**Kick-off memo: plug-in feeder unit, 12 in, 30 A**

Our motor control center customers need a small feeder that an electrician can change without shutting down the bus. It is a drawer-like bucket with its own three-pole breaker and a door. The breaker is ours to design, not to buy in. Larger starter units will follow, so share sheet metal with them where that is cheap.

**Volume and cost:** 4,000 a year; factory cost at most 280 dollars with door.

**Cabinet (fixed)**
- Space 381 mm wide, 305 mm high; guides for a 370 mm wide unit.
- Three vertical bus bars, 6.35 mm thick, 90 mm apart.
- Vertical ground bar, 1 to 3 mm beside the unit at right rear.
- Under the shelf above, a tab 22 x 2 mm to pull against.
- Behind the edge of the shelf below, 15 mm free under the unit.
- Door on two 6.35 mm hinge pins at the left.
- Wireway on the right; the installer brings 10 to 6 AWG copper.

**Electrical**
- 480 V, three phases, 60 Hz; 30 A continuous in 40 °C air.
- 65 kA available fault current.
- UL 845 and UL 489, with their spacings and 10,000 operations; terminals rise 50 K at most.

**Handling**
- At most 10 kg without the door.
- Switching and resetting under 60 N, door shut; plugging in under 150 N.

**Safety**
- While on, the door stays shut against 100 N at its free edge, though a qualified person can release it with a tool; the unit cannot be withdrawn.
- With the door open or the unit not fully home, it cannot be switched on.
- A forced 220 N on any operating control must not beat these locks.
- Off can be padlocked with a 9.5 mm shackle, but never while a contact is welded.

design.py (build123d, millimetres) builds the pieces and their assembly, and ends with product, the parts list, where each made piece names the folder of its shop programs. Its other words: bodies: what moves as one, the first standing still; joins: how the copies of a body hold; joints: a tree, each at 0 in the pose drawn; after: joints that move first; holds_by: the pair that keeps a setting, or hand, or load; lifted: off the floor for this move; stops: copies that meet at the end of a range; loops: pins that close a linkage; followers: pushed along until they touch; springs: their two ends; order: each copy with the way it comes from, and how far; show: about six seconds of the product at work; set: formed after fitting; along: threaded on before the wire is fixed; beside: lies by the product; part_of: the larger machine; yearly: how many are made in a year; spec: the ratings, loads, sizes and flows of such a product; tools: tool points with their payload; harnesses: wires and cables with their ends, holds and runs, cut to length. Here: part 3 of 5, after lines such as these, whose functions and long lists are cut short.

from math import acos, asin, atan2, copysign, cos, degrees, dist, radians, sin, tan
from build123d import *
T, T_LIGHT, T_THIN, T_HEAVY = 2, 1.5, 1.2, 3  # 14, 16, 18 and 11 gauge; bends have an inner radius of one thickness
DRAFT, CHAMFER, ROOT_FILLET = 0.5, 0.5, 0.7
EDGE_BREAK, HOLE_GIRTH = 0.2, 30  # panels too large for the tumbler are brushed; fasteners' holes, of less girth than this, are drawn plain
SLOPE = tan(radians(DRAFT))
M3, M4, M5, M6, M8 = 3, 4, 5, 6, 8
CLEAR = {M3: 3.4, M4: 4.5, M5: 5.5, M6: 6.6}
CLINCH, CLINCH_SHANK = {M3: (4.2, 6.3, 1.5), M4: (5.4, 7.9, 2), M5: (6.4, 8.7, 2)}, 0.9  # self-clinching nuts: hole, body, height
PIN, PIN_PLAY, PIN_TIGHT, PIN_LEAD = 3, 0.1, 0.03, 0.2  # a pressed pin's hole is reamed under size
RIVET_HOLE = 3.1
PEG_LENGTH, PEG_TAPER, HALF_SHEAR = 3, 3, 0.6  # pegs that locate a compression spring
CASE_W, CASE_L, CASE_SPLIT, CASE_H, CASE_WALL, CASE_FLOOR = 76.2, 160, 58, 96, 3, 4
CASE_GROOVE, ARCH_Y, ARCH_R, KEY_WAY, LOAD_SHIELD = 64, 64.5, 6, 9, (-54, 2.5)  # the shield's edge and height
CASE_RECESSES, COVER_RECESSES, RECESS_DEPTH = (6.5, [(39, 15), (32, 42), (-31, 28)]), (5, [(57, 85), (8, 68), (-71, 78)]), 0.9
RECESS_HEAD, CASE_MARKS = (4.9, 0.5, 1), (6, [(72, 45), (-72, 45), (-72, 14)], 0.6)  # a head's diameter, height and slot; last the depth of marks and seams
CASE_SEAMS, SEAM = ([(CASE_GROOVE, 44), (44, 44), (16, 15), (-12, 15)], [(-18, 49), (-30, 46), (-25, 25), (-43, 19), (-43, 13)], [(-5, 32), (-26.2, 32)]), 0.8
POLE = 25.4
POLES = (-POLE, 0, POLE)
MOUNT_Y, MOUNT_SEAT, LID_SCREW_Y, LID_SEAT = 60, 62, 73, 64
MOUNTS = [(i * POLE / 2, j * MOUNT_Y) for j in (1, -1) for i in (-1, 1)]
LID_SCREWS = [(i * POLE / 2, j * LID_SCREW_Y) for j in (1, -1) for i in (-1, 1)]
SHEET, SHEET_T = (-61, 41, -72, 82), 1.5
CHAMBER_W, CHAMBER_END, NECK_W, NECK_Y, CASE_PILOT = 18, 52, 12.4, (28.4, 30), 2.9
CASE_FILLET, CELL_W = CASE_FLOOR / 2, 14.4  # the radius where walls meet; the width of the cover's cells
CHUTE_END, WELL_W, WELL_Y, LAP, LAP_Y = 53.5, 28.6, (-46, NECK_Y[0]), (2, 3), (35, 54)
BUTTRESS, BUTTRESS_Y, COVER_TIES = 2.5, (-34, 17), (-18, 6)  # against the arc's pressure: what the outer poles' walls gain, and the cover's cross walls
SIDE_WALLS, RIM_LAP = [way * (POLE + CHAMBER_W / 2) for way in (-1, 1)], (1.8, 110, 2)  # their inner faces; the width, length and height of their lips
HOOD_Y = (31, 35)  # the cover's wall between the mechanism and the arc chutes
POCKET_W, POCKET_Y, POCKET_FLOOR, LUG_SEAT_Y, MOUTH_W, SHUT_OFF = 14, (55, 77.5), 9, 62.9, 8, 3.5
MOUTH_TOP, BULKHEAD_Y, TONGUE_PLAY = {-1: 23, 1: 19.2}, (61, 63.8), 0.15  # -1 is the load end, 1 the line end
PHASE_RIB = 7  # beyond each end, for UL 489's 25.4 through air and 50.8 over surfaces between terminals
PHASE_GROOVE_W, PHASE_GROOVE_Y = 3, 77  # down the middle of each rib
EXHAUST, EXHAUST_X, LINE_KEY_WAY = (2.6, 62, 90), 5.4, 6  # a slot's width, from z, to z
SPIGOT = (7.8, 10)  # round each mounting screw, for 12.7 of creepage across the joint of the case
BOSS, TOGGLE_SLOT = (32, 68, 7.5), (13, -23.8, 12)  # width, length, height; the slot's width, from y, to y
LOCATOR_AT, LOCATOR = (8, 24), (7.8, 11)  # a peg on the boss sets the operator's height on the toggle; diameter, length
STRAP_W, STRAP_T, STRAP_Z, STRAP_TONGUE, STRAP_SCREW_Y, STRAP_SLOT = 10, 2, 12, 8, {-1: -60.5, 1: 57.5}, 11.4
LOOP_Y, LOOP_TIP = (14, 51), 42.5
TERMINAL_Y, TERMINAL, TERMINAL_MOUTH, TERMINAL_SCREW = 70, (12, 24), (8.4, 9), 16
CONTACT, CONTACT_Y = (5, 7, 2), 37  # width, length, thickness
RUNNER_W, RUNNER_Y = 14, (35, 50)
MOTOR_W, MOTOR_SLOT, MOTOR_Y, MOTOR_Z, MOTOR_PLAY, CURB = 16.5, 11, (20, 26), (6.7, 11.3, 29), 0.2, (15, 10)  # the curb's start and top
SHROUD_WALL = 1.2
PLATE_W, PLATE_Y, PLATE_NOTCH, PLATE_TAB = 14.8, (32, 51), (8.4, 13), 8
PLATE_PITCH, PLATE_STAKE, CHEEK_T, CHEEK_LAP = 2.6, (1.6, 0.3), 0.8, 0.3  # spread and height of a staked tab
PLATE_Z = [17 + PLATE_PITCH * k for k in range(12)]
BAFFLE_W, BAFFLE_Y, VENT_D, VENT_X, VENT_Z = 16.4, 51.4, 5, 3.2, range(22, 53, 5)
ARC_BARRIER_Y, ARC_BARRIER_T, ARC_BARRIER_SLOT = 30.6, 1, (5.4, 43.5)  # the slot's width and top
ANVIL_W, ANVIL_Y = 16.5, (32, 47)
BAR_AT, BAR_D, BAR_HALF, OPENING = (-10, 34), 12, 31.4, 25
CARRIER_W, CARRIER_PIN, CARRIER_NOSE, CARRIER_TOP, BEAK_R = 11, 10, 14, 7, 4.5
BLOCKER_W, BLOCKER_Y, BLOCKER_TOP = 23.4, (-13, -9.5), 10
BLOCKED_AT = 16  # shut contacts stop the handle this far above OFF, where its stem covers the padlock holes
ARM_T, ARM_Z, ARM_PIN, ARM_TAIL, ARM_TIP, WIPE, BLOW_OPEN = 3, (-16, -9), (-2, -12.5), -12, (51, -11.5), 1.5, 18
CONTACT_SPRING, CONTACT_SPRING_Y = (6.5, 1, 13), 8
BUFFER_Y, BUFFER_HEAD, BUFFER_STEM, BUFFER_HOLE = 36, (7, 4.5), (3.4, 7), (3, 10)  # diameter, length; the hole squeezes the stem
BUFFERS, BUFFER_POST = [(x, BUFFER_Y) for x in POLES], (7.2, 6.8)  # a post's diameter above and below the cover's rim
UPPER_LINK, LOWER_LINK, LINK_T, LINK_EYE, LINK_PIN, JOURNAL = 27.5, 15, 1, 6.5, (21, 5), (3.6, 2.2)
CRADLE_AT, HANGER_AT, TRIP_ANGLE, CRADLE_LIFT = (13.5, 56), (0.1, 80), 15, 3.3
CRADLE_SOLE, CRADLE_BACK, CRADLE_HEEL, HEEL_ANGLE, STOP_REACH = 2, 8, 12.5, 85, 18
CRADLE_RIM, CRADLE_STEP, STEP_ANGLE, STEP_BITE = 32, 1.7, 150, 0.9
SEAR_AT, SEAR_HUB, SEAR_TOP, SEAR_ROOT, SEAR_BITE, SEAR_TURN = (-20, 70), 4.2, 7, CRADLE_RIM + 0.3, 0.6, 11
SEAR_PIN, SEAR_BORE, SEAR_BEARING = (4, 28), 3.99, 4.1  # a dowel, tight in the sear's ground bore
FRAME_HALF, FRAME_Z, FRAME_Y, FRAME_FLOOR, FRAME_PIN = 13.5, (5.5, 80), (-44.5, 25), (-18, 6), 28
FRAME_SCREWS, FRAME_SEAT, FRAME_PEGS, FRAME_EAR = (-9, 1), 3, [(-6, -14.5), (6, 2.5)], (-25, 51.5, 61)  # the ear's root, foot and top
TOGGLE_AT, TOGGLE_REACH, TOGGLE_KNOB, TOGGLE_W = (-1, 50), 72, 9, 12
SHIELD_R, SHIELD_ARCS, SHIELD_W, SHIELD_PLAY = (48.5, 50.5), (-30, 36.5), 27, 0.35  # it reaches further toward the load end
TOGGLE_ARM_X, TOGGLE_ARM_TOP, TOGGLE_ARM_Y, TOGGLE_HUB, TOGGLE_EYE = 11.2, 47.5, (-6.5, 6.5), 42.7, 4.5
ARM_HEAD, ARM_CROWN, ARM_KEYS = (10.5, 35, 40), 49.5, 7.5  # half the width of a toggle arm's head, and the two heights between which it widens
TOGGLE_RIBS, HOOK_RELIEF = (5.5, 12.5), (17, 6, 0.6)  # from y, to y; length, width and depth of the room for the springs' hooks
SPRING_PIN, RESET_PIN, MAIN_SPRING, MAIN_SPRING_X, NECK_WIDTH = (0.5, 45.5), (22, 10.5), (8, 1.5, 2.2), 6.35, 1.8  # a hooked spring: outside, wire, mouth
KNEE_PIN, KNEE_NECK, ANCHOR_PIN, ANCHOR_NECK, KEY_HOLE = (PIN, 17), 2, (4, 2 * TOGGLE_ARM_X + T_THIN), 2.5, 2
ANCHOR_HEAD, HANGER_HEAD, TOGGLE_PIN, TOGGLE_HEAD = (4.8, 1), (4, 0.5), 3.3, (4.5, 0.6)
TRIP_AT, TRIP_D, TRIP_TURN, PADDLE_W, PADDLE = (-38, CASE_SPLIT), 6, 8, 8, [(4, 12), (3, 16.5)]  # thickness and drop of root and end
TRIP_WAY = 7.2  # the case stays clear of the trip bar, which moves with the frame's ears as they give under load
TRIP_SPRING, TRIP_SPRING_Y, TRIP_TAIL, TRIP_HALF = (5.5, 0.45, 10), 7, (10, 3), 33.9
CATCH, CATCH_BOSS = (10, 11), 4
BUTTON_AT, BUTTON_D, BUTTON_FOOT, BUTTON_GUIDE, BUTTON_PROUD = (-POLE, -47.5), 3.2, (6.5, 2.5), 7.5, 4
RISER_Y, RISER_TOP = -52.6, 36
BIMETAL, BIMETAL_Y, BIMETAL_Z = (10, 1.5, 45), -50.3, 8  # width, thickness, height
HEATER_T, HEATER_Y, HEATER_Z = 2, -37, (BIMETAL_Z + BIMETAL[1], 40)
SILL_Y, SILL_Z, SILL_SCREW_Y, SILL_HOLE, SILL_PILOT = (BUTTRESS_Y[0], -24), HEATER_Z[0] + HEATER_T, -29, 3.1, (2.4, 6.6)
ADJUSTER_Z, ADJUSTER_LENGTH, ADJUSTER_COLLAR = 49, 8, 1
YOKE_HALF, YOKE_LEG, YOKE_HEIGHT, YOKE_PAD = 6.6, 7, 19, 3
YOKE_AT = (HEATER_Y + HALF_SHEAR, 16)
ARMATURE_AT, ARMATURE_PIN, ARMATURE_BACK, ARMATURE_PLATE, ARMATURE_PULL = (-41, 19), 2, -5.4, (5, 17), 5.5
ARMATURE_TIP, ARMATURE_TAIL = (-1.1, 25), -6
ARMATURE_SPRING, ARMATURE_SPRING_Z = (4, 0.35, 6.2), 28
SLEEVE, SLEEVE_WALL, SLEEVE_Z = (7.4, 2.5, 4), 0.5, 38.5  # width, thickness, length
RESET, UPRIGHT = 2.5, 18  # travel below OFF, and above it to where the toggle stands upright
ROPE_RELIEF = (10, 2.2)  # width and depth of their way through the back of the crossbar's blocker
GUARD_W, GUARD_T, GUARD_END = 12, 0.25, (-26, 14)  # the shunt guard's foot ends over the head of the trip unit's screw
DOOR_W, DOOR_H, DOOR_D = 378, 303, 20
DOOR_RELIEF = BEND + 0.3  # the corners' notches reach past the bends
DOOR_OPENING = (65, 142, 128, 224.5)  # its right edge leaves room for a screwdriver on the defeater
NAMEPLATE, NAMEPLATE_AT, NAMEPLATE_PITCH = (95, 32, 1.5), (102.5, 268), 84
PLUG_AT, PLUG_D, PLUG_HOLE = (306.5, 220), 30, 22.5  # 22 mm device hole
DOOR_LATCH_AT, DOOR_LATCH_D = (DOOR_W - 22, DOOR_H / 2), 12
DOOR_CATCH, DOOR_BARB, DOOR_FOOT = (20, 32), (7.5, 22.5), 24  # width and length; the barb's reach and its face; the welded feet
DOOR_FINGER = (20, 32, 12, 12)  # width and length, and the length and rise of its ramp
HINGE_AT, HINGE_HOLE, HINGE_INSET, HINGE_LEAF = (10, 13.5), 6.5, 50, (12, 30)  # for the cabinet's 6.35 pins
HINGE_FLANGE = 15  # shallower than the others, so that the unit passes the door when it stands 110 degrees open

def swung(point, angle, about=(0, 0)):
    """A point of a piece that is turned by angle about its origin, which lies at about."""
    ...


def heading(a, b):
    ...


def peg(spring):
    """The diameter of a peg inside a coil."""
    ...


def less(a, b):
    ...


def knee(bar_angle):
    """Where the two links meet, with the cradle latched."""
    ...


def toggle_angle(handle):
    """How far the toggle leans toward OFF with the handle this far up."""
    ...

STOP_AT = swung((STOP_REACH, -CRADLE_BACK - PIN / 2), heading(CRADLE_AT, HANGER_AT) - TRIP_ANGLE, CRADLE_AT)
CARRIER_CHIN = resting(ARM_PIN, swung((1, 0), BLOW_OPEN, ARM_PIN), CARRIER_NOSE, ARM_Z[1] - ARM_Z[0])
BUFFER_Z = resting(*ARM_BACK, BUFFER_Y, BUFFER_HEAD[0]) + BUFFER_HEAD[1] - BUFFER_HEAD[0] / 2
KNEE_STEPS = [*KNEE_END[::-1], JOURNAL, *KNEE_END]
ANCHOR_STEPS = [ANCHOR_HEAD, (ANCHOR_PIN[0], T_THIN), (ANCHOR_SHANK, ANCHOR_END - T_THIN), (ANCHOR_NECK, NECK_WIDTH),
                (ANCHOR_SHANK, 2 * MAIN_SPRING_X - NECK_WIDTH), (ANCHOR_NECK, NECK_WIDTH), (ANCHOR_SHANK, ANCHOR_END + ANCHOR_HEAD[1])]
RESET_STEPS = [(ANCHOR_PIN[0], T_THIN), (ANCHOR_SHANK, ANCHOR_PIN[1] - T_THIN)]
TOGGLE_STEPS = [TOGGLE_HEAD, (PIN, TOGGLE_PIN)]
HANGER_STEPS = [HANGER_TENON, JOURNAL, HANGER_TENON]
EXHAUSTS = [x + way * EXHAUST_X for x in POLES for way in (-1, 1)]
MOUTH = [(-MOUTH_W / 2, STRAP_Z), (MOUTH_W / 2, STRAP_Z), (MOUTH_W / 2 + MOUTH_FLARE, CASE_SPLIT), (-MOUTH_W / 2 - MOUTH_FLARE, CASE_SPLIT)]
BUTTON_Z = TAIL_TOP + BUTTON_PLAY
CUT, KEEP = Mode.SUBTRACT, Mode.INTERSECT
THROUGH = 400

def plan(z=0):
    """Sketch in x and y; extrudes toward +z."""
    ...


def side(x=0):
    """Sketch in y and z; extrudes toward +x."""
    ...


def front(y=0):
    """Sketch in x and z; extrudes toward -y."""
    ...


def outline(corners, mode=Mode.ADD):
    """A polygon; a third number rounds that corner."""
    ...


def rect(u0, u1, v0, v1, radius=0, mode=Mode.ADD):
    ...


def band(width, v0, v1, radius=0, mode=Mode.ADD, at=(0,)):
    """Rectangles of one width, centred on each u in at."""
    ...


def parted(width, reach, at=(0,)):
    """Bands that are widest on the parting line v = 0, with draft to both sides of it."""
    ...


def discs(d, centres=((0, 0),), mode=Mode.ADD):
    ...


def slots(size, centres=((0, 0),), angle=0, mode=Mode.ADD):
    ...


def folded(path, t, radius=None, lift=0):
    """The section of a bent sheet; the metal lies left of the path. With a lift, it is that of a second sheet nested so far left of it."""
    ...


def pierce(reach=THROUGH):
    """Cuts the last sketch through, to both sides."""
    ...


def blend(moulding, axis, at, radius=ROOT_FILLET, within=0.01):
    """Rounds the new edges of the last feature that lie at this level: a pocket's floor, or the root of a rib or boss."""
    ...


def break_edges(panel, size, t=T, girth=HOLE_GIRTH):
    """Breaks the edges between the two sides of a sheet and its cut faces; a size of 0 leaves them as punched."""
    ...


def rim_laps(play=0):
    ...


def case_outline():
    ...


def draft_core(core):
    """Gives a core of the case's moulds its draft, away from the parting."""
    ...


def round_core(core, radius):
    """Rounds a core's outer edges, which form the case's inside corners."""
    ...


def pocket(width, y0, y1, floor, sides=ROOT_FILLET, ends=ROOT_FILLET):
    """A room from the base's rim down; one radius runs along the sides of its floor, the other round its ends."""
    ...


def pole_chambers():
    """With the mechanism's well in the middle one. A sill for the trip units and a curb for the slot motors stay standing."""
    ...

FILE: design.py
def terminal_pocket(way):
    """The strap's bed, and the lug's seat below it."""
    with BuildPart() as core:
        for start, floor in ((POCKET_Y[0], STRAP_Z), (LUG_SEAT_Y, POCKET_FLOOR)):
            with BuildSketch(plan(CASE_SPLIT)):
                band(POCKET_W, way * start, way * POCKET_Y[1])
            extrude(amount=floor - CASE_SPLIT)
        draft_core(core)
        round_core(core, ROOT_FILLET)
    return core.part


def make_breaker_base():
    seat_play = MOTOR_PLAY + (CASE_SPLIT - MOTOR_Z[0]) * SLOPE
    with BuildPart() as base:
        with BuildSketch(plan(CASE_SPLIT)):
            case_outline()
            # Grooved ribs part the cable mouths, whose sills run out with them
            RectangleRounded(2 * POLE + MOUTH_W, CASE_L + 2 * PHASE_RIB, CASE_FILLET)
            for way in (-1, 1):
                band(PHASE_GROOVE_W, way * PHASE_GROOVE_Y, way * CASE_L, ROOT_FILLET, CUT, at=(-POLE / 2, POLE / 2))
        extrude(amount=-CASE_SPLIT, taper=DRAFT)
        add(pole_chambers(), mode=CUT)
        with GridLocations(2 * POLE, 0, 2, 1):
            add(pocket(CHAMBER_W, BUTTRESS_Y[1], NECK_Y[0], CURB[1]), mode=CUT)
        with GridLocations(POLE, 0, len(POLES), 1):
            # The arc chamber, the way of the line strap's loop, and a seat that keeps the slot motor off both of its legs
            add(pocket(CHAMBER_W, NECK_Y[1], CHUTE_END, CASE_FLOOR, CASE_FILLET), mode=CUT)
            add(pocket(NECK_W, LOOP_Y[0] - 2 * CASE_FILLET, CONTACT_Y, CASE_FLOOR), mode=CUT)
            add(pocket(MOTOR_W + 2 * seat_play, MOTOR_Y[0] - seat_play, MOTOR_Y[1] + seat_play, MOTOR_Z[0], CASE_FILLET / 2, 0), mode=CUT)
            for way in (-1, 1):
                add(terminal_pocket(way), mode=CUT)
        # Each terminal pocket has a slot for the strap and a mouth for the cable
        for way in (-1, 1):
            with BuildSketch(plan(CASE_SPLIT)):
                band(STRAP_SLOT, way * (CHAMBER_END - 2), way * (POCKET_Y[0] + 2), at=POLES)
            extrude(amount=STRAP_Z - CASE_SPLIT, taper=DRAFT, mode=CUT)
            with BuildSketch(front(way * (CASE_L / 2 + PHASE_RIB))):
                for x in POLES:
                    outline([(x + u, z) for u, z in MOUTH])
            pierce(PHASE_RIB + CASE_WALL + 1)
        # A bed for the mechanism, which two pegs locate
        with BuildSketch(plan(CASE_FLOOR)):
            band(CHAMBER_W, *FRAME_FLOOR)
        extrude(amount=FRAME_Z[0] - CASE_FLOOR, taper=DRAFT)
        blend(base, Axis.Z, CASE_FLOOR)
        with BuildSketch(plan(FRAME_Z[0])):
            discs(PIN, FRAME_PEGS)
        extrude(amount=PEG_LENGTH, taper=PEG_TAPER)
        # A seat in the sill for each trip unit's feet
        with BuildSketch(plan(BIMETAL_Z)):
            band(STRAP_W + 2 * PIN_PLAY, SILL_Y[0] - CASE_WALL, SILL_Y[1] + CASE_WALL, at=POLES)
        extrude(amount=SILL_Z + CASE_FILLET - BIMETAL_Z, taper=-DRAFT, mode=CUT)
        # Lips lap into the cover: along the side walls, which it ties together, and between the arc chutes
        with BuildSketch(plan(CASE_SPLIT)):
            rim_laps()
        extrude(amount=RIM_LAP[2], taper=DRAFT)
        with BuildSketch(plan(CASE_SPLIT)):
            band(LAP[0], *LAP_Y, at=(-POLE / 2, POLE / 2))
        extrude(amount=LAP[1], taper=PEG_TAPER)
        # Bearings of the crossbar, and ways for the trip bar, in the walls between the poles
        r = BAR_D / 2 + 0.1
        with BuildSketch(side()):
            discs(2 * r, [BAR_AT])
            outline([(BAR_AT[0] - r, BAR_AT[1]), (BAR_AT[0] + r, BAR_AT[1]), (BAR_AT[0] + r + 0.3, CASE_SPLIT), (BAR_AT[0] - r - 0.3, CASE_SPLIT)])
            discs(TRIP_WAY, [TRIP_AT])
        pierce(POLE)
        with BuildSketch(plan(STRAP_Z)):
            discs(CASE_PILOT, [(x, y) for x in POLES for y in STRAP_SCREW_Y.values()])
        extrude(amount=-8.5, taper=DRAFT, mode=CUT)
        with BuildSketch(plan(BIMETAL_Z)):
            discs(SILL_PILOT[0], [(x, SILL_SCREW_Y) for x in POLES])
        extrude(amount=-SILL_PILOT[1], taper=DRAFT, mode=CUT)
        with BuildSketch(plan(CASE_SPLIT)):
            discs(CASE_PILOT, LID_SCREWS)
        extrude(amount=-11.5, taper=DRAFT, mode=CUT)
        with BuildSketch(plan(CASE_SPLIT / 2)):
            discs(CLEAR[M4], MOUNTS)
        extrude(amount=CASE_SPLIT / 2, both=True, taper=-DRAFT, mode=CUT)
        with BuildSketch(plan(CASE_SPLIT)):
            discs(SPIGOT[0] + 2 * TONGUE_PLAY, MOUNTS)
        extrude(amount=-SPIGOT[1] - 2 * TONGUE_PLAY, taper=DRAFT, mode=CUT)
        with BuildSketch():
            discs(CLEAR[M3], [(0, y) for y in FRAME_SCREWS])
        pierce()
        with BuildSketch():
            discs(6.5, [(0, y) for y in FRAME_SCREWS])
        pierce(FRAME_SEAT)
        for way in (-1, 1):
            with BuildSketch(side(way * CASE_W / 2)):
                discs(*CASE_RECESSES)
            pierce(RECESS_DEPTH)
            # The slotted heads in the recesses are moulded on
            with BuildSketch(side(way * (CASE_W / 2 - RECESS_DEPTH))):
                with Locations(*CASE_RECESSES[1]):
                    Circle(RECESS_HEAD[0] / 2)
                    Rectangle(RECESS_HEAD[2], CASE_RECESSES[0], rotation=-30, mode=CUT)
            extrude(amount=way * RECESS_HEAD[1])
            with BuildSketch(side(way * CASE_W / 2)):
                discs(*CASE_MARKS[:2])
            pierce(CASE_MARKS[2])
            # The stepped seams in the sides are grooves
            with BuildSketch(side(way * CASE_W / 2)):
                for seam in CASE_SEAMS:
                    folded(seam, SEAM, T)
            pierce(CASE_MARKS[2])
    return base.part


def exhaust_slots():
    with BuildPart() as ways:
        with BuildSketch(front(CASE_L / 2)):
            band(*EXHAUST, 1, at=EXHAUSTS)
        extrude(amount=CASE_L / 2 - BULKHEAD_Y[0] + CASE_WALL, taper=DRAFT)
    return ways.part


def mouth_tongue(way):
    with BuildPart() as tongue:
        with BuildSketch(plan(CASE_SPLIT)):
            band(POLE, way * POCKET_Y[1], way * CASE_L / 2)
        extrude(amount=MOUTH_TOP[way] - CASE_SPLIT, taper=DRAFT)
        with BuildSketch(front()):
            outline([(u - copysign(TONGUE_PLAY, u), z) for u, z in MOUTH])
        extrude(amount=THROUGH, both=True, mode=KEEP)
    return tongue.part


def shield_vault():
    """The room under the boss follows the toggle's shield, which so closes the toggle's slot against the arc gas."""
    radius = SHIELD_R[1] + SHIELD_PLAY
    with BuildPart() as vault:
        with BuildSketch(plan(CASE_H - 2 * CASE_WALL)):
            band(SHIELD_W + 2 * SHIELD_PLAY, -radius, radius)
        extrude(amount=radius, taper=DRAFT)
        with BuildSketch(side()):
            discs(2 * radius, [TOGGLE_AT])
        extrude(amount=THROUGH, both=True, mode=KEEP)
        fillet(vault.edges().filter_by(GeomType.LINE, reverse=True), ROOT_FILLET)
    return vault.part


def cover_cells():
    """The rooms between the cover's walls: the mechanism's well, the cells beside it, and a small one at each end of a pole."""
    with BuildPart() as core:
        with BuildSketch(plan(CASE_SPLIT)):
            band(CELL_W, -CHAMBER_END, HOOD_Y[0], at=POLES)
            for tie in COVER_TIES:
                band(CASE_W, tie - CASE_WALL / 2, tie + CASE_WALL / 2, mode=CUT)
            band(WELL_W, WELL_Y[0], HOOD_Y[0])
            band(POCKET_W, POCKET_Y[0], BULKHEAD_Y[0], at=POLES)
            band(POCKET_W, CASE_WALL - ARCH_Y, -POCKET_Y[0], at=POLES)
        extrude(amount=CASE_H - CASE_WALL - CASE_SPLIT)
        draft_core(core)
        round_core(core, CASE_FILLET)
    return core.part


def chute_hoods():
    """The rooms over the arc chutes, each round the post of an arm's buffer."""
    with BuildPart() as core:
        with BuildSketch(plan(CASE_SPLIT)):
            band(PLATE_W, HOOD_Y[1], CHAMBER_END, at=POLES)
            discs(BUFFER_POST[0], BUFFERS, CUT)
        extrude(amount=CASE_H - CASE_WALL - CASE_SPLIT)
        draft_core(core)
        round_core(core, CASE_WALL / 2)
    return core.part


def make_breaker_cover():
    (boss_w, boss_l, boss_h), (shield_y, shield_h), (peg_d, peg_l) = BOSS, LOAD_SHIELD, LOCATOR
    roof, top, y = CASE_H - CASE_WALL, CASE_H + shield_h, TOGGLE_AT[0]
    stop_y, stop_z = swung((TRIP_TAIL[0], TRIP_TAIL[1] / 2), TRIP_TURN, TRIP_AT)
    with BuildPart() as cover:
        with BuildSketch(plan(CASE_SPLIT)):
            case_outline()
        extrude(amount=top - CASE_SPLIT, taper=DRAFT)
        # The face steps down from the shield over the load terminals
        with BuildSketch(side()):
            rect(shield_y, CASE_L, CASE_H, 2 * CASE_H, 2)
        pierce()
        with BuildSketch(plan(CASE_H)):
            band(boss_w, y - boss_l / 2, y + boss_l / 2, 3)
        extrude(amount=boss_h, taper=3)
        with Locations((*LOCATOR_AT, CASE_H + boss_h + peg_l / 2)):
            Cone(peg_d / 2 + peg_l * SLOPE, peg_d / 2, peg_l)
        blend(cover, Axis.Z, CASE_H + boss_h)
        chamfer(cover.edges().group_by(Axis.Z)[-1], 3 * CHAMFER)
        add(cover_cells(), mode=CUT)
        add(chute_hoods(), mode=CUT)
        # An arch over each load terminal; its floor keeps fingers out and lets the key through
        with BuildSketch(plan(top)):
            band(POCKET_W, -CASE_L, -ARCH_Y, ARCH_R, at=POLES)
        extrude(amount=CASE_SPLIT + CASE_WALL - top, taper=DRAFT, mode=CUT)
        with BuildSketch(plan(CASE_SPLIT)):
            discs(KEY_WAY, [(x, -TERMINAL_Y) for x in POLES])
        extrude(amount=CASE_WALL, taper=DRAFT, mode=CUT)
        add(shield_vault(), mode=CUT)
        # A post for each arm's buffer, the trip bar's stop, and the guide of the trip button
        with BuildSketch(plan(CASE_SPLIT)):
            discs(BUFFER_POST[1], BUFFERS)
        extrude(amount=BUFFER_Z - CASE_SPLIT, taper=DRAFT)
        for d, centre, end in ((6, (BUTTON_AT[0], stop_y), stop_z), (BUTTON_GUIDE, BUTTON_AT, BUTTON_Z + BUTTON_FOOT[1])):
            with BuildSketch(plan(roof)):
                discs(d, [centre])
            extrude(amount=end - roof, taper=DRAFT)
        with BuildSketch(plan(BUFFER_Z)):
            discs(BUFFER_HOLE[0], BUFFERS)
        extrude(amount=BUFFER_HOLE[1], mode=CUT)
        with BuildSketch(plan(CASE_H)):
            discs(BUTTON_D + 0.3, [BUTTON_AT])
        extrude(amount=CASE_SPLIT - CASE_H, taper=-DRAFT, mode=CUT)
        with BuildSketch(plan(CASE_SPLIT)):
            band(LAP[0] + 0.4, LAP_Y[0] - 0.2, LAP_Y[1] + 0.2, at=(-POLE / 2, POLE / 2))
        extrude(amount=LAP[1] + 0.2, taper=PEG_TAPER, mode=CUT)
        with BuildSketch(plan(CASE_SPLIT)):
            rim_laps(PIN_PLAY)
        extrude(amount=RIM_LAP[2] + 0.2, taper=DRAFT, mode=CUT)
        # Bulkheads keep the arc gas off the line lugs: it rises into the cover, and leaves by two slots a pole at the line end
        with BuildSketch(plan(CASE_SPLIT)):
            band(POCKET_W - 2 * TONGUE_PLAY, *BULKHEAD_Y, at=POLES)
        extrude(amount=STRAP_Z + STRAP_T + 2 * TONGUE_PLAY - CASE_SPLIT, taper=DRAFT)
        add(exhaust_slots(), mode=CUT)
        with BuildSketch(plan(CASE_SPLIT)):
            discs(SPIGOT[0], MOUNTS)
        extrude(amount=-SPIGOT[1], taper=DRAFT)
        # Tongues close the cable mouths against fingers, and the base's slots at the load end and over the crossbar
        for way in (-1, 1):
            with Locations(*[(x, 0) for x in POLES]):
                add(mouth_tongue(way))
        with BuildSketch(plan(CASE_SPLIT)):
            band(STRAP_SLOT - 0.4, -POCKET_Y[0], -CHAMBER_END, at=POLES)
        extrude(amount=RISER_TOP + 0.5 - CASE_SPLIT, taper=DRAFT)
        with BuildSketch(plan(CASE_SPLIT)):
            for way in (-1, 1):
                rect(way * WELL_W / 2, way * (POLE - CHAMBER_W / 2), BAR_AT[0] - BAR_D / 2, BAR_AT[0] + BAR_D / 2)
        extrude(amount=BAR_AT[1] + 3 - CASE_SPLIT, taper=DRAFT)
        with BuildSketch(side()):
            discs(BAR_D + 0.2, [BAR_AT])
            discs(TRIP_WAY, [TRIP_AT])
        pierce(SIDE_WALLS[1])
        with BuildSketch(plan(roof)):
            band(*TOGGLE_SLOT)
        extrude(amount=CASE_WALL + boss_h, taper=DRAFT, mode=CUT)
        with BuildSketch(plan(CASE_SPLIT)):
            discs(LINE_KEY_WAY, [(x, TERMINAL_Y) for x in POLES])
        extrude(amount=CASE_H - CASE_SPLIT, taper=DRAFT, mode=CUT)
        for centres, seat, hole in ((MOUNTS, MOUNT_SEAT, 4.3), (LID_SCREWS, LID_SEAT, 3.9)):
            with BuildSketch(plan(top)):
                discs(8.2, centres)
            extrude(amount=seat - top, taper=DRAFT, mode=CUT)
            with BuildSketch(plan(seat)):
                discs(hole, centres)
            extrude(amount=CASE_SPLIT - SPIGOT[1] - seat, taper=-DRAFT, mode=CUT)
        for way in (-1, 1):
            with BuildSketch(side(way * CASE_W / 2)):
                discs(*COVER_RECESSES)
            pierce(RECESS_DEPTH)
    return cover.part


# ---- Breaker poles
def make_line_strap():
    """Doubles back under its contact, so that a fault current throws the contact arm open."""
    tongue, top, (turn, riser) = TERMINAL_Y - TERMINAL[0] / 2, STRAP_Z + STRAP_T, LOOP_Y
    with BuildPart() as strap:
        with BuildSketch(side()):
            folded([(LOOP_TIP, top), (turn, top), (turn, CASE_FLOOR), (riser, CASE_FLOOR), (riser, STRAP_Z), (tongue - 0.2, STRAP_Z)], STRAP_T)
        extrude(amount=STRAP_W / 2, both=True)
        with BuildSketch(plan(STRAP_Z)):
            band(STRAP_TONGUE, STRAP_SCREW_Y[1], tongue + TERMINAL[0], 1)
        extrude(amount=STRAP_T)
        with BuildSketch(plan(STRAP_Z)):
            discs(3.7, [(0, STRAP_SCREW_Y[1])])
        pierce(STRAP_T)
    return strap.part


def make_anvil():
    """Fills the line strap's loop under the fixed contact, and passes the closing blow to the floor of the case. The arc chute stands on its ends."""
    with BuildPart() as anvil:
        with BuildSketch(front()):
            band(ANVIL_W, CASE_FLOOR + STRAP_T, STRAP_Z)
        extrude(amount=ANVIL_Y[0] - ANVIL_Y[1])
    return anvil.part


def make_slot_motor():
    """Laminations round the contact arm and the strap's upper leg, which strengthen the field that parts them."""
    with BuildPart() as stack:
        with BuildSketch(front()):
            band(MOTOR_W, MOTOR_Z[0], MOTOR_Z[2], 1)
            band(MOTOR_SLOT, MOTOR_Z[1], CASE_SPLIT, 0.5, CUT)
        extrude(amount=MOTOR_Y[0] - MOTOR_Y[1])
    return stack.part


def shroud_block():
    """Its sides lean, for the mould to shut where the pockets are open."""
    sole, top, rim = STRAP_Z + STRAP_T, MOTOR_Z[2] + MOTOR_PLAY + SHROUD_WALL, 2 * MOTOR_PLAY + SHROUD_WALL
    half, lean = MOTOR_W / 2 + MOTOR_PLAY, (top - sole) * tan(radians(SHUT_OFF))
    with BuildPart() as block:
        with BuildSketch(plan(sole)):
            band(2 * half, MOTOR_Y[0] - rim, MOTOR_Y[1] + rim)
        extrude(amount=top - sole, taper=DRAFT)
        with BuildSketch(front()):
            outline([(-half, sole), (half, sole), (half - lean, top), (lean - half, top)])
        extrude(amount=THROUGH, both=True, mode=KEEP)
    return block.part


def make_motor_shroud():
    """Lines the slot motor's legs and the strap between them, so that the open arm sees no live metal."""
    with BuildPart() as shroud:
        add(shroud_block())
        with BuildSketch(plan(STRAP_Z + STRAP_T + SHROUD_WALL)):
            band(MOTOR_SLOT - 4 * MOTOR_PLAY - 2 * SHROUD_WALL, 0, CHUTE_END)
        extrude(amount=MOTOR_Z[2], taper=-DRAFT, mode=CUT)
        fillet(shroud.edges(Select.LAST).filter_by(Axis.Y).group_by(Axis.Z)[0], ROOT_FILLET)
        add(shroud_pockets(), mode=CUT)
    return shroud.part


def shroud_pockets():
    sole, play = STRAP_Z + STRAP_T, 2 * MOTOR_PLAY
    with BuildPart() as pockets:
        with BuildSketch(plan(sole)):
            for way in (-1, 1):
                rect(way * (MOTOR_SLOT / 2 - play), way * MOTOR_W, MOTOR_Y[0] - play, MOTOR_Y[1] + play, CHAMFER)
        extrude(amount=MOTOR_Z[2] + MOTOR_PLAY - sole, taper=DRAFT)
    return pockets.part


def make_arc_runner():
    """Lies round the fixed contact, and leads the arc's foot off it and under the plates."""
    with BuildPart() as runner:
        with BuildSketch():
            band(RUNNER_W, *RUNNER_Y, 1.5)
            band(CONTACT[0] + 2 * PIN_PLAY, 0, CONTACT_Y + CONTACT[1] / 2 + PIN_PLAY, 0.6, CUT)
        extrude(amount=T_THIN)
    return runner.part


def astride_strap():
    """A fibre wall across the arc chamber; it rests on the line strap, with its feet clear of the floor's fillets."""
    band(BAFFLE_W, CASE_FLOOR + ROOT_FILLET, CASE_SPLIT - 2 * PIN_PLAY, CASE_FILLET - ROOT_FILLET)
    band(STRAP_W + 1, 0, STRAP_Z + STRAP_T, 0.5, CUT)


def make_arc_barrier():
    """Stands astride the contact arm before the arc plates, and keeps their gas from the mechanism."""
    with BuildPart() as barrier:
        with BuildSketch(front()):
            astride_strap()
            band(ARC_BARRIER_SLOT[0], 0, ARC_BARRIER_SLOT[1], 0.8, CUT)
        extrude(amount=-ARC_BARRIER_T)
    return barrier.part


def make_vent_baffle():
    """Stands astride the line strap behind the arc plates; its staggered holes let the cooled gas out at the line end."""
    with BuildPart() as baffle:
        with BuildSketch(front()):
            astride_strap()
            discs(VENT_D, [((-1) ** k * VENT_X, z) for k, z in enumerate(VENT_Z)], CUT)
        extrude(amount=-SHEET_T)
    return baffle.part


def half_shear(d, z, face, back):
    """A stud pushed out of the face of an upright strip."""
    for y, mode in ((face, Mode.ADD), (back, CUT)):
        with BuildSketch(front(y)) as stud:
            discs(d, [(0, z)])
        extrude(stud.sketch, copysign(HALF_SHEAR, back - face), mode=mode)


def make_load_strap():
    """Its riser takes the bimetal's pigtail, and closes the slot in the chamber's end."""
    tongue = TERMINAL_Y - TERMINAL[0] / 2
    with BuildPart() as strap:
        with BuildSketch(side()):
            folded([(0.2 - tongue, 0), (RISER_Y, 0), (RISER_Y, RISER_TOP - STRAP_Z)], STRAP_T)
        extrude(amount=STRAP_W / 2, both=True)
        with BuildSketch():
            band(STRAP_TONGUE, -tongue - TERMINAL[0], STRAP_SCREW_Y[-1], 1)
        extrude(amount=STRAP_T)
        with BuildSketch():
            discs(3.7, [(0, STRAP_SCREW_Y[-1])])
        pierce(STRAP_T)
    return strap.part


def make_heater():
    """The magnet's single turn; its milliohm warms the bimetal's foot."""
    z0, z1 = HEATER_Z
    with BuildPart() as heater:
        with BuildSketch(side()):
            folded([(HEATER_Y - HEATER_T, z1), (HEATER_Y - HEATER_T, z0), (SILL_Y[1], z0)], HEATER_T)
        extrude(amount=STRAP_W / 2, both=True)
        with BuildSketch(plan(z0)):
            discs(SILL_HOLE, [(0, SILL_SCREW_Y)])
        pierce(HEATER_T)
        half_shear(peg(ARMATURE_SPRING), ARMATURE_SPRING_Z, HEATER_Y - HEATER_T, HEATER_Y)
    return heater.part


def make_box_lug():
    size, height = TERMINAL
    sill = STRAP_Z - POCKET_FLOOR
    with BuildPart() as lug:
        with BuildSketch(front()):
            band(size, 0, height, 0.5)
            band(TERMINAL_MOUTH[0], sill, sill + TERMINAL_MOUTH[1], mode=CUT)
        extrude(amount=size / 2, both=True)
        with Locations((0, 0, height)):
            Hole(M8 / 2, height - sill - 1)
    return lug.part


def make_contact():
    with BuildPart() as contact:
        with BuildSketch():
            RectangleRounded(*CONTACT[:2], 0.5)
        extrude(amount=CONTACT[2])
    return contact.part


def make_contact_arm():
    """The shunt's sleeve is brazed into the step under its tail."""
    (z0, z1), tip, (_, step, seat) = ARM_Z, CONTACT_Y - BAR_AT[0], SLEEVE
    with BuildPart() as arm:
        with BuildSketch(side()):
            outline([(ARM_TAIL, z0 + step), (ARM_TAIL + seat, z0 + step), (ARM_TAIL + seat, z0), (tip - 7, z0), (tip - 4, z0 - WIPE),
                     (ARM_TIP[0], z0 - WIPE), (*ARM_TIP, 3), (CARRIER_NOSE, z1), (ARM_TAIL, z1, 1.5)])
            discs(PIN + PIN_PLAY, [ARM_PIN], CUT)
        extrude(amount=ARM_T / 2, both=True)
    return arm.part


def make_crossbar(drilled=True):
    (z0, z1), nose, chin = ARM_Z, CARRIER_NOSE, CARRIER_CHIN
    seat, (beak, brow) = z1 + CONTACT_SPRING[2], (u + BEAK_R for u in LINK_PIN)
    with BuildPart() as bar:
        # A carrier for each arm: heel, fork and spring pocket. The middle one's beak takes the lower link
        for x in POLES:
            tip, top, r = (nose, CARRIER_TOP, 2) if x else (beak, brow, BEAK_R)
            with BuildSketch(side(x)):
                outline([(ARM_TAIL + 1, z1), (-7, z1), (-6.8, z0 - 1, 2), (3, z0 - 1, 2), (4, chin), (nose, chin), (tip, 0), (tip - 0.2, top, r),
                         (-5, top, 3), (ARM_TAIL + 0.8, 0)])
            extrude(amount=CARRIER_W, both=True)
        with BuildSketch(front()):
            parted(CARRIER_W, -2 * z0, POLES)
        extrude(amount=THROUGH, both=True, mode=KEEP)
        with BuildSketch(side()):
            discs(BAR_D)
        extrude(amount=CASE_W / 2, both=True)
        with BuildSketch(front()):
            parted(2 * BAR_HALF, -2 * z0)
        extrude(amount=THROUGH, both=True, mode=KEEP)
        add(blocker())
        with BuildSketch(plan(-BAR_D / 2 - PIN_PLAY)):
            band(ARM_T + 2 * PIN_PLAY, -7.2, nose, at=POLES)
        extrude(amount=z0, taper=-DRAFT, mode=CUT)
        with BuildSketch(plan(seat)):
            discs(CONTACT_SPRING[0] + 0.5, [(x, CONTACT_SPRING_Y) for x in POLES])
        extrude(amount=-BAR_D / 2 - seat, taper=-DRAFT, mode=CUT)
        # Slot for the lower link; its floor parts the link from the live arm
        for y, floor in ((nose, LINK_PIN[1] - LINK_EYE / 2 - 0.4), (nose - 3, seat + 2)):
            with BuildSketch(plan(floor)):
                band(T + 4 * PIN_PLAY + 2 * floor * SLOPE, y, beak + 1)
            extrude(amount=brow, taper=-DRAFT, mode=CUT)
        if drilled:
            with BuildSketch(side()):
                discs(PIN, [ARM_PIN, LINK_PIN])
            pierce()
    return bar.part


def blocker():
    """The crossbar's shoulder that stands under the toggle's heels for as long as a contact is shut."""
    back, edge = BLOCKER_Y
    with BuildPart() as shoulder:
        with BuildSketch(side()):
            outline([(back - BLOCKER_TOP * SLOPE, 0), (back, BLOCKER_TOP), (edge, BLOCKER_TOP), (0, BLOCKER_TOP + edge), (0, CHAMFER - BAR_D / 2)])
        extrude(amount=BLOCKER_W, both=True)
        with BuildSketch(front()):
            parted(BLOCKER_W, BAR_D)
        extrude(amount=THROUGH, both=True, mode=KEEP)
        with BuildSketch(plan(BLOCKER_TOP)):
            band(ROPE_RELIEF[0], 2 * back, back + ROPE_RELIEF[1], 1)
        extrude(amount=-2 * BLOCKER_TOP, taper=DRAFT, mode=CUT)
    return shoulder.part


def make_arc_plate(staked=True):
    length, (notch_w, notch_l), (spread, height) = PLATE_Y[1] - PLATE_Y[0], PLATE_NOTCH, PLATE_STAKE
    y0, y1, outside = (length - PLATE_TAB) / 2, (length + PLATE_TAB) / 2, PLATE_W / 2 + CHEEK_T
    with BuildPart() as plate:
        with BuildSketch():
            band(PLATE_W, 0, length, 0.6)
            band(2 * outside, y0, y1)
            # The tabs' ends are spread over the cheeks
            more, proud = (spread / 2, height) if staked else (0, height * (1 + spread / PLATE_TAB))
            for way in (-1, 1):
                rect(way * outside, way * (outside + proud), y0 - more, y1 + more)
            outline([(-notch_w / 2, -1), (notch_w / 2, -1), (notch_w / 2, notch_l - 1), (0, notch_l + 3, 1), (-notch_w / 2, notch_l - 1)], CUT)
        extrude(amount=T_THIN)
    return plate.part


def make_chute_cheek():
    length = PLATE_Y[1] - PLATE_Y[0]
    with BuildPart() as cheek:
        with BuildSketch(side()):
            rect(-CHEEK_LAP, length + CHEEK_LAP, STRAP_Z, CASE_SPLIT - 2 * PIN_PLAY, 0.5)
            for z in PLATE_Z:
                band(PLATE_TAB + PIN_PLAY, z, z + T_THIN + PIN_PLAY, mode=CUT, at=[length / 2])
        extrude(amount=CHEEK_T / 2, both=True)
    return cheek.part


def make_bimetal():
    """Carries the pole's current, with its active layer outside the bend; its tip moves 0.027 a kelvin.
    The screw there is set through the load terminal's mouth, before the cover goes on."""
    (width, t, height), screw = BIMETAL, [(0, ADJUSTER_Z - BIMETAL_Z)]
    with BuildPart() as strip:
        with BuildSketch(side()):
            folded([(0, height), (0, 0), (SILL_Y[1] - BIMETAL_Y, 0)], t)
        extrude(amount=width / 2, both=True)
        with BuildSketch():
            discs(SILL_HOLE, [(0, SILL_SCREW_Y - BIMETAL_Y)])
        pierce(t)
        with BuildSketch(front()):
            discs(M3 + t, screw)
        extrude(amount=ADJUSTER_COLLAR)
        with BuildSketch(front()):
            discs(M3, screw)
        pierce()
    return strip.part

def make_magnet_yoke():
    """Stands off the heater on a pad, so that it takes none of its current. From about 400 A it draws the armature onto its slanted poles."""
    pin, face, heel = less(ARMATURE_AT, YOKE_AT), ARMATURE_BACK + T_THIN, ARMATURE_PLATE[0]
    low, high = (swung((face, z), -ARMATURE_PULL, pin) for z in (heel, YOKE_HEIGHT))
    with BuildPart() as yoke:
        with BuildSketch():
            folded([(YOKE_HALF, -2 * YOKE_LEG), (YOKE_HALF, T_THIN), (-YOKE_HALF, T_THIN), (-YOKE_HALF, -2 * YOKE_LEG)], T_THIN)
        extrude(amount=YOKE_HEIGHT)
        with BuildSketch(side()):
            outline([(T, 0), (T, high[1]), high, low, (-YOKE_LEG, low[1] - 1.5), (-YOKE_LEG, 0)])
        extrude(amount=THROUGH, both=True, mode=KEEP)
        with BuildSketch(side()):
            discs(ARMATURE_PIN - PIN_TIGHT, [pin])
        pierce()
        half_shear(YOKE_PAD, YOKE_PAD, 0, T_THIN)
    return yoke.part


def make_shunt_guard():
    """Keeps the bare ropes off the yoke and the trip unit's screw, where they would bypass the heater and the magnet."""
    back = YOKE_AT[0] + T_THIN
    with BuildPart() as guard:
        with BuildSketch(side()):
            folded([(back, YOKE_AT[1] + YOKE_HEIGHT), (back, GUARD_END[1]), GUARD_END], GUARD_T, 2 * GUARD_T)
        extrude(amount=GUARD_W / 2, both=True)
    return guard.part


def make_armature():
    """Its tip strikes the end of the trip bar's paddle; its tail rests on the heater, and sets the air gap."""
    half, back = YOKE_HALF + 0.2 + T_THIN, ARMATURE_BACK
    with BuildPart() as armature:
        with BuildSketch():
            folded([(-half, 3), (-half, back), (half, back), (half, 3)], T_THIN)
        extrude(amount=3, both=True)
        with BuildSketch(side()):
            folded([ARMATURE_TIP, (back, ARMATURE_TIP[1]), (back, ARMATURE_TAIL), (HEATER_Y - HEATER_T - ARMATURE_AT[0], ARMATURE_TAIL)], T_THIN)
        extrude(amount=3, both=True)
        with BuildSketch(front(back)):
            band(2 * YOKE_HALF, *ARMATURE_PLATE, 0.6)
        extrude(amount=-T_THIN)
        with BuildSketch(side()):
            discs(ARMATURE_PIN + PIN_PLAY)
        pierce()
        half_shear(peg(ARMATURE_SPRING), ARMATURE_SPRING_Z - ARMATURE_AT[1], back + T_THIN, back)
    return armature.part


# ---- Breaker mechanism; its pins and latch faces get molybdenum disulphide grease
def make_trip_bar():
    width, (tail, tail_t) = PADDLE_W, TRIP_TAIL
    with BuildPart() as bar:
        with BuildSketch(side()):
            discs(TRIP_D)
        extrude(amount=TRIP_HALF, both=True)
        # A paddle in each pole: the bimetal's screw pushes its root, the armature strikes its end
        for depth, length in PADDLE:
            with BuildSketch():
                band(width, -depth, 0, at=POLES)
            extrude(amount=-length, taper=DRAFT)
        # A tail under the trip spring, and a rocker between the trip button and the cover's stop
        with BuildSketch():
            band(width, 0, tail)
            band(width, -tail, tail, at=BUTTON_AT[:1])
        extrude(amount=tail_t / 2, both=True)
        with BuildSketch(plan(tail_t / 2)):
            discs(peg(TRIP_SPRING), [(0, TRIP_SPRING_Y)])
        extrude(amount=PEG_LENGTH, taper=PEG_TAPER)
        # The steel latch is moulded into a boss
        with BuildSketch():
            Rectangle(CATCH[0] + 5, TRIP_D + 1)
        extrude(amount=CATCH_BOSS, taper=2 * DRAFT)
        add(make_trip_latch(), mode=CUT)
    return bar.part


def make_trip_latch(stock=0):
    with BuildPart() as latch:
        with BuildSketch(front()):
            band(CATCH[0], 0, CATCH[1] + stock, 0.6)
            discs(KEY_HOLE, [(0, T_THIN + KEY_HOLE / 2)], CUT)
        extrude(amount=T_THIN / 2, both=True)
    return latch.part


def make_trip_button():
    """Stands proud of the breaker's face, where a screwdriver reaches it under the operator."""
    (foot_d, foot_h), r, top = BUTTON_FOOT, BUTTON_D / 2, CASE_H + BUTTON_PROUD - BUTTON_Z
    with BuildPart() as button:
        with BuildSketch(front()):
            outline([(0, 0), (foot_d / 2, 0), (foot_d / 2, foot_h), (r + top * SLOPE, foot_h), (r, top, CHAMFER), (0, top)])
        revolve(axis=Axis.Z)
    return button.part


def make_mechanism_frame():
    (y0, y1), (floor0, floor1), (z0, top), (ear, ear_foot, ear_top) = FRAME_Y, FRAME_FLOOR, FRAME_Z, FRAME_EAR
    with BuildPart() as frame:
        with BuildSketch(front(y0)):
            folded([(-FRAME_HALF, top), (-FRAME_HALF, z0), (FRAME_HALF, z0), (FRAME_HALF, top)], T_LIGHT)
        extrude(amount=y0 - y1)
        # The cheeks keep away from the live line strap and the trip unit; their ears carry the trip bar
        with BuildSketch(side()):
            outline([(floor0, 0), (floor1, 0), (floor1, 22, 5), (y1, 52, 5), (y1, top, 3), (ear, top, 6), (ear, ear_top, 1), (y0, ear_top, 1),
                     (y0, ear_foot, 4), (floor0, 46, 3)])
        extrude(amount=THROUGH, both=True, mode=KEEP)
        with BuildSketch(side()):
            slots((2 * (BAR_AT[0] - y0) + BAR_D + 0.4, BAR_D + 0.4), [(y0, BAR_AT[1])])
            slots((2 * (top - TRIP_AT[1]) + TRIP_D + 0.2, TRIP_D + 0.2), [(TRIP_AT[0], top)], 90)
            discs(PIN - PIN_TIGHT, [TOGGLE_AT, STOP_AT])
            discs(PIN + PIN_PLAY, [CRADLE_AT])
            discs(SEAR_BEARING, [SEAR_AT])
        pierce()
        with BuildSketch(plan(z0)):
            discs(CLINCH[M3][0], [(0, y) for y in FRAME_SCREWS])
            discs(PIN + PIN_PLAY, FRAME_PEGS)
        pierce(T_LIGHT)
    return frame.part


def make_cradle(stock=0):
    """Carries the links. The sear holds it by the step in its rim; the toggle's reset pin pushes it back by its heel."""
    hanger, back = less(HANGER_AT, CRADLE_AT), heading(CRADLE_AT, HANGER_AT)
    reset_pin = less(swung(RESET_PIN, toggle_angle(-RESET), TOGGLE_AT), CRADLE_AT)
    heel = swung(reset_pin, -CRADLE_LIFT - HEEL_ANGLE)[1] + (ANCHOR_PIN[0] - PIN_PLAY) / 2
    with BuildPart() as cradle:
        with BuildSketch(side()):
            outline([(-2 * CRADLE_RIM, CRADLE_SOLE), (0, CRADLE_SOLE), swung((0, heel), HEEL_ANGLE), (*swung((CRADLE_HEEL, heel), HEEL_ANGLE), 2),
                     swung((CRADLE_HEEL, -CRADLE_BACK), back), swung((2 * CRADLE_RIM, -CRADLE_BACK), back)])
            discs(2 * CRADLE_RIM, mode=KEEP)
            # The knee stops on the hub with the links 7 degrees short of straight, so the contacts keep their force until they snap open
            discs(2 * dist(knee(0), CRADLE_AT) - LINK_EYE)
        extrude(amount=T / 2, both=True)
        with BuildSketch(side()):
            outline([swung(p, STEP_ANGLE) for p in ((0, -stock), (2 * CRADLE_RIM, -stock), (0, -2 * CRADLE_RIM))])
            discs(2 * (CRADLE_RIM - CRADLE_STEP), mode=CUT)
            discs(PIN - PIN_TIGHT)
            discs(JOURNAL[0] + PIN_PLAY, [hanger])
        pierce()
    return cradle.part


def make_sear(stock=0):
    """Hooks over the cradle's step, and passes a quarter of its push to the top of the trip latch.
    That push has an arm of 4 and its friction one of 4.6, so the freed sear gives way at any friction under 0.6."""
    def tooth(r, rise):
        return swung((r, -rise), STEP_ANGLE, less(CRADLE_AT, SEAR_AT))

    y, z = less(TRIP_AT, SEAR_AT)
    face, ledge, spring, seat = y + T_THIN / 2, z + CATCH[1], y + TRIP_SPRING_Y, z + TRIP_TAIL[1] / 2 + TRIP_SPRING[2]
    tip, half = CRADLE_RIM - STEP_BITE, PEG_LENGTH / 2
    with BuildPart() as sear:
        with BuildSketch(side()):
            outline([(-SEAR_HUB, -SEAR_HUB, 2.5), (*tooth(SEAR_ROOT, -7), 3), tooth(SEAR_ROOT, -stock), tooth(tip, -stock), (*tooth(tip, 4), 1.5),
                     (6, SEAR_TOP, 3), (face - SEAR_BITE, SEAR_TOP - 2, 1.5), (face - SEAR_BITE, ledge - stock), (face, ledge - stock), (face, ledge - 1.5),
                     (face + 2.5, ledge - 1.5, 0.5), (face + 3, seat), (spring - half, seat), (spring - half, seat - 2, 0.5),
                     (spring + half, seat - 2, 0.5), (spring + half, seat), (-SEAR_HUB, seat, 0.5)])
            discs(SEAR_BORE, mode=CUT)
        extrude(amount=T_HEAVY / 2, both=True)
    return sear.part


def link(length, t, holes):
    with BuildPart() as plate:
        with BuildSketch(side()):
            slots((length + LINK_EYE, LINK_EYE), [(length / 2, 0)])
            for y, d in zip((0, length), holes):
                discs(d, [(y, 0)], CUT)
        extrude(amount=t / 2, both=True)
    return plate.part


def make_upper_link():
    with BuildPart() as plate:
        add(link(UPPER_LINK, LINK_T, (PIN - PIN_TIGHT, PIN - PIN_TIGHT)))
        with Locations(side(LINK_T / 2)):
            CounterSinkHole((PIN - PIN_TIGHT) / 2, HANGER_HEAD[0] / 2, counter_sink_angle=90)
    return plate.part


def make_lower_link():
    return link(LOWER_LINK, T, (JOURNAL[0] + PIN_PLAY, PIN + PIN_PLAY))


def make_toggle_arm():
    """Its branch reaches over the cradle's pin to the reset pin. Its heel comes down on the crossbar if a contact has welded,
    and either tears it open or keeps the handle too high for a padlock."""
    (y0, y1), (y, z), r, (head, neck, chin) = TOGGLE_ARM_Y, RESET_PIN, TOGGLE_EYE, ARM_HEAD
    heel, instep = (swung(less((BAR_AT[0] + u, BAR_AT[1] + BLOCKER_TOP), TOGGLE_AT), -toggle_angle(BLOCKED_AT)) for u in BLOCKER_Y)
    with BuildPart() as arm:
        with BuildSketch(side()):
            outline([(*heel, 0.6), (*instep, 2), (r, -r, 4), (r, z - r, 3), (11, z, 4), (y - r - 1, z, 2), (y - 2, z - r, 3), (y + r, z - r, 4), (y + r, z + r, 4),
                     (y1, 27, 5), (y1, neck, 5), (head, chin, 3), (head, TOGGLE_ARM_TOP, 0.6), (0, ARM_CROWN, 20), (-head, TOGGLE_ARM_TOP, 0.6),
                     (-head, chin, 3), (y0, neck, 5), (y0, 9, 5), (heel[0], heel[1] + r, 2)])
            discs(PIN + PIN_PLAY, mode=CUT)
            discs(ANCHOR_PIN[0] - PIN_TIGHT, [SPRING_PIN, RESET_PIN], CUT)
            discs(KEY_HOLE, [(u, TOGGLE_ARM_TOP - 1.5 * KEY_HOLE) for u in (-ARM_KEYS, ARM_KEYS)], CUT)
        extrude(amount=T_THIN / 2, both=True)
    return arm.part


def make_toggle():
    (inner, outer), (y0, y1) = SHIELD_R, TOGGLE_RIBS
    knob, stem = TOGGLE_KNOB / 2, TOGGLE_REACH + TOGGLE_KNOB / 2 - inner
    with BuildPart() as toggle:
        with BuildSketch(side()):
            outline([(-knob - 0.4, inner + 1), (knob + 0.4, inner + 1), (knob, TOGGLE_REACH), (-knob, TOGGLE_REACH)])
            discs(TOGGLE_KNOB, [(0, TOGGLE_REACH)])
        extrude(amount=TOGGLE_W, both=True)
        with BuildSketch(plan(inner)):
            Rectangle(TOGGLE_W, 2 * TOGGLE_KNOB)
        extrude(amount=stem + 1, taper=DRAFT, mode=KEEP)
        with BuildSketch(side()):
            discs(2 * outer)
            discs(2 * inner, mode=CUT)
            outline([(0, 0), *[swung((0, 2 * outer), arc) for arc in SHIELD_ARCS]], KEEP)
        extrude(amount=SHIELD_W / 2, both=True)
        fillet([edge for edge in toggle.edges(Select.LAST) if abs(edge.length - (outer - inner)) < 0.01], CASE_FILLET)
        # The two steel arms are moulded into a pair of ribs under the shield; the main springs hang between the ribs
        with BuildSketch(plan(inner)):
            for way in (-1, 1):
                band(SHIELD_W - 0.4, way * y0, way * y1)
        extrude(amount=TOGGLE_HUB - inner, taper=2 * DRAFT)
        with BuildSketch(plan(inner + HOOK_RELIEF[2])):
            with Locations((0, SPRING_PIN[0])):
                RectangleRounded(*HOOK_RELIEF[:2], 1)
        extrude(amount=inner - outer, taper=-PEG_TAPER, mode=CUT)
        with GridLocations(2 * TOGGLE_ARM_X, 0, 2, 1):
            add(make_toggle_arm(), mode=CUT)
    return toggle.part


def stepped_pin(steps):
    """A turned pin from its diameters and lengths, upward from z = 0."""
    section, z = [(0, 0)], 0
    for d, length in steps:
        section += [(d / 2, z), (d / 2, z + length)]
        z += length
    with BuildPart() as pin:
        add(turned(section + [(0, z)]))
        chamfer(pin.edges().filter_by(GeomType.CIRCLE).sort_by(Axis.Z)[-1], PIN_LEAD)
    return pin.part


def make_knee_pin():
    return stepped_pin(KNEE_STEPS)


def make_anchor_pin():
    return stepped_pin(ANCHOR_STEPS)


def make_reset_pin():
    return stepped_pin(RESET_STEPS)


def make_toggle_pin():
    return stepped_pin(TOGGLE_STEPS)


def make_hanger_pin(riveted=True):
    """The upper links stop on its journal, and its ends are riveted flush into their countersinks, clear of the main springs."""
    (d, height), seat = HANGER_HEAD, JOURNAL[1] / 2 + LINK_T
    end = [(PIN / 2, seat - height), (d / 2, seat)] if riveted else [(PIN / 2, JOURNAL[1] / 2 + HANGER_STEPS[0][1])]
    half = [(JOURNAL[0] / 2, JOURNAL[1] / 2), (PIN / 2, JOURNAL[1] / 2), *end, (0, end[-1][1])]
    return turned(half + [(r, -z) for r, z in half[::-1]])


# ---- Door
def make_door(edge_break=EDGE_BREAK):
    with BuildPart() as door:
        with BuildSketch(plan(DOOR_RELIEF)):
            folded([(0, HINGE_FLANGE), (0, 0), (DOOR_W, 0), (DOOR_W, DOOR_D)], T)
        extrude(amount=DOOR_H - 2 * DOOR_RELIEF)
        with BuildSketch(side(DOOR_RELIEF)):
            folded([(DOOR_D, DOOR_H), (0, DOOR_H), (0, 0), (DOOR_D, 0)], T)
        extrude(amount=DOOR_W - 2 * DOOR_RELIEF)
        # The top and bottom flanges reach over the corners
        for z in (0, DOOR_H - T):
            with BuildSketch(plan(z)):
                rect(0, DOOR_W, DOOR_RELIEF, DOOR_D)
            extrude(amount=T)
        with BuildSketch(front()):
            rect(*DOOR_OPENING, 1)
            discs(PLUG_HOLE, [PLUG_AT])
            discs(DOOR_LATCH_D + 0.3, [DOOR_LATCH_AT])
            discs(RIVET_HOLE, [(NAMEPLATE_AT[0] + way * NAMEPLATE_PITCH / 2, NAMEPLATE_AT[1]) for way in (-1, 1)])
        pierce(T)
        with BuildSketch():
            discs(HINGE_HOLE, [HINGE_AT])
        pierce()
        break_edges(door, edge_break)
    return door.part


def make_hinge_leaf():
    width, length = HINGE_LEAF
    with BuildPart() as leaf:
        with BuildSketch(side()):
            folded([(HINGE_AT[1] - T + width / 2, 0), (0, 0), (0, -length)], T)
        extrude(amount=width / 2, both=True)
        fillet(leaf.edges().filter_by(Axis.Z).group_by(Axis.Y)[-1], width / 2 - 0.5)
        with BuildSketch():
            discs(HINGE_HOLE, [(0, HINGE_AT[1] - T)])
        pierce(T)
    return leaf.part


def make_door_catch():
    """The hook swings in before its barb while the door is still 2.2 degrees open, before the door pawl frees the handle.
    The barb's ramp cams the hook aside if the door is shut while the breaker is on."""
    (width, length), (barb, face) = DOOR_CATCH, DOOR_BARB
    with BuildPart() as catch:
        with BuildSketch(side(barb)):
            folded([(length, 0), (0, 0), (0, -DOOR_FOOT)], T_HEAVY)
        extrude(amount=width)
        with BuildSketch():
            outline([(barb, face), (barb, length), (0, face + CHAMFER), (0, face)])
        extrude(amount=-T_HEAVY)
    return catch.part


def make_door_finger():
    """Reaches in under the operator; its ramp turns the door pawl out of the slide in about the door's last degree."""
    width, length, ramp, rise = DOOR_FINGER
    with BuildPart() as finger:
        with BuildSketch(side()):
            folded([(length, 0), (0, 0), (0, -DOOR_FOOT)], T)
        extrude(amount=-width)
        with BuildSketch():
            outline([(0, 0), (0, length - ramp, 5), (-rise, length, 2), (-width, length, 2), (-width, 0)])
        extrude(amount=THROUGH, both=True, mode=KEEP)
    return finger.part
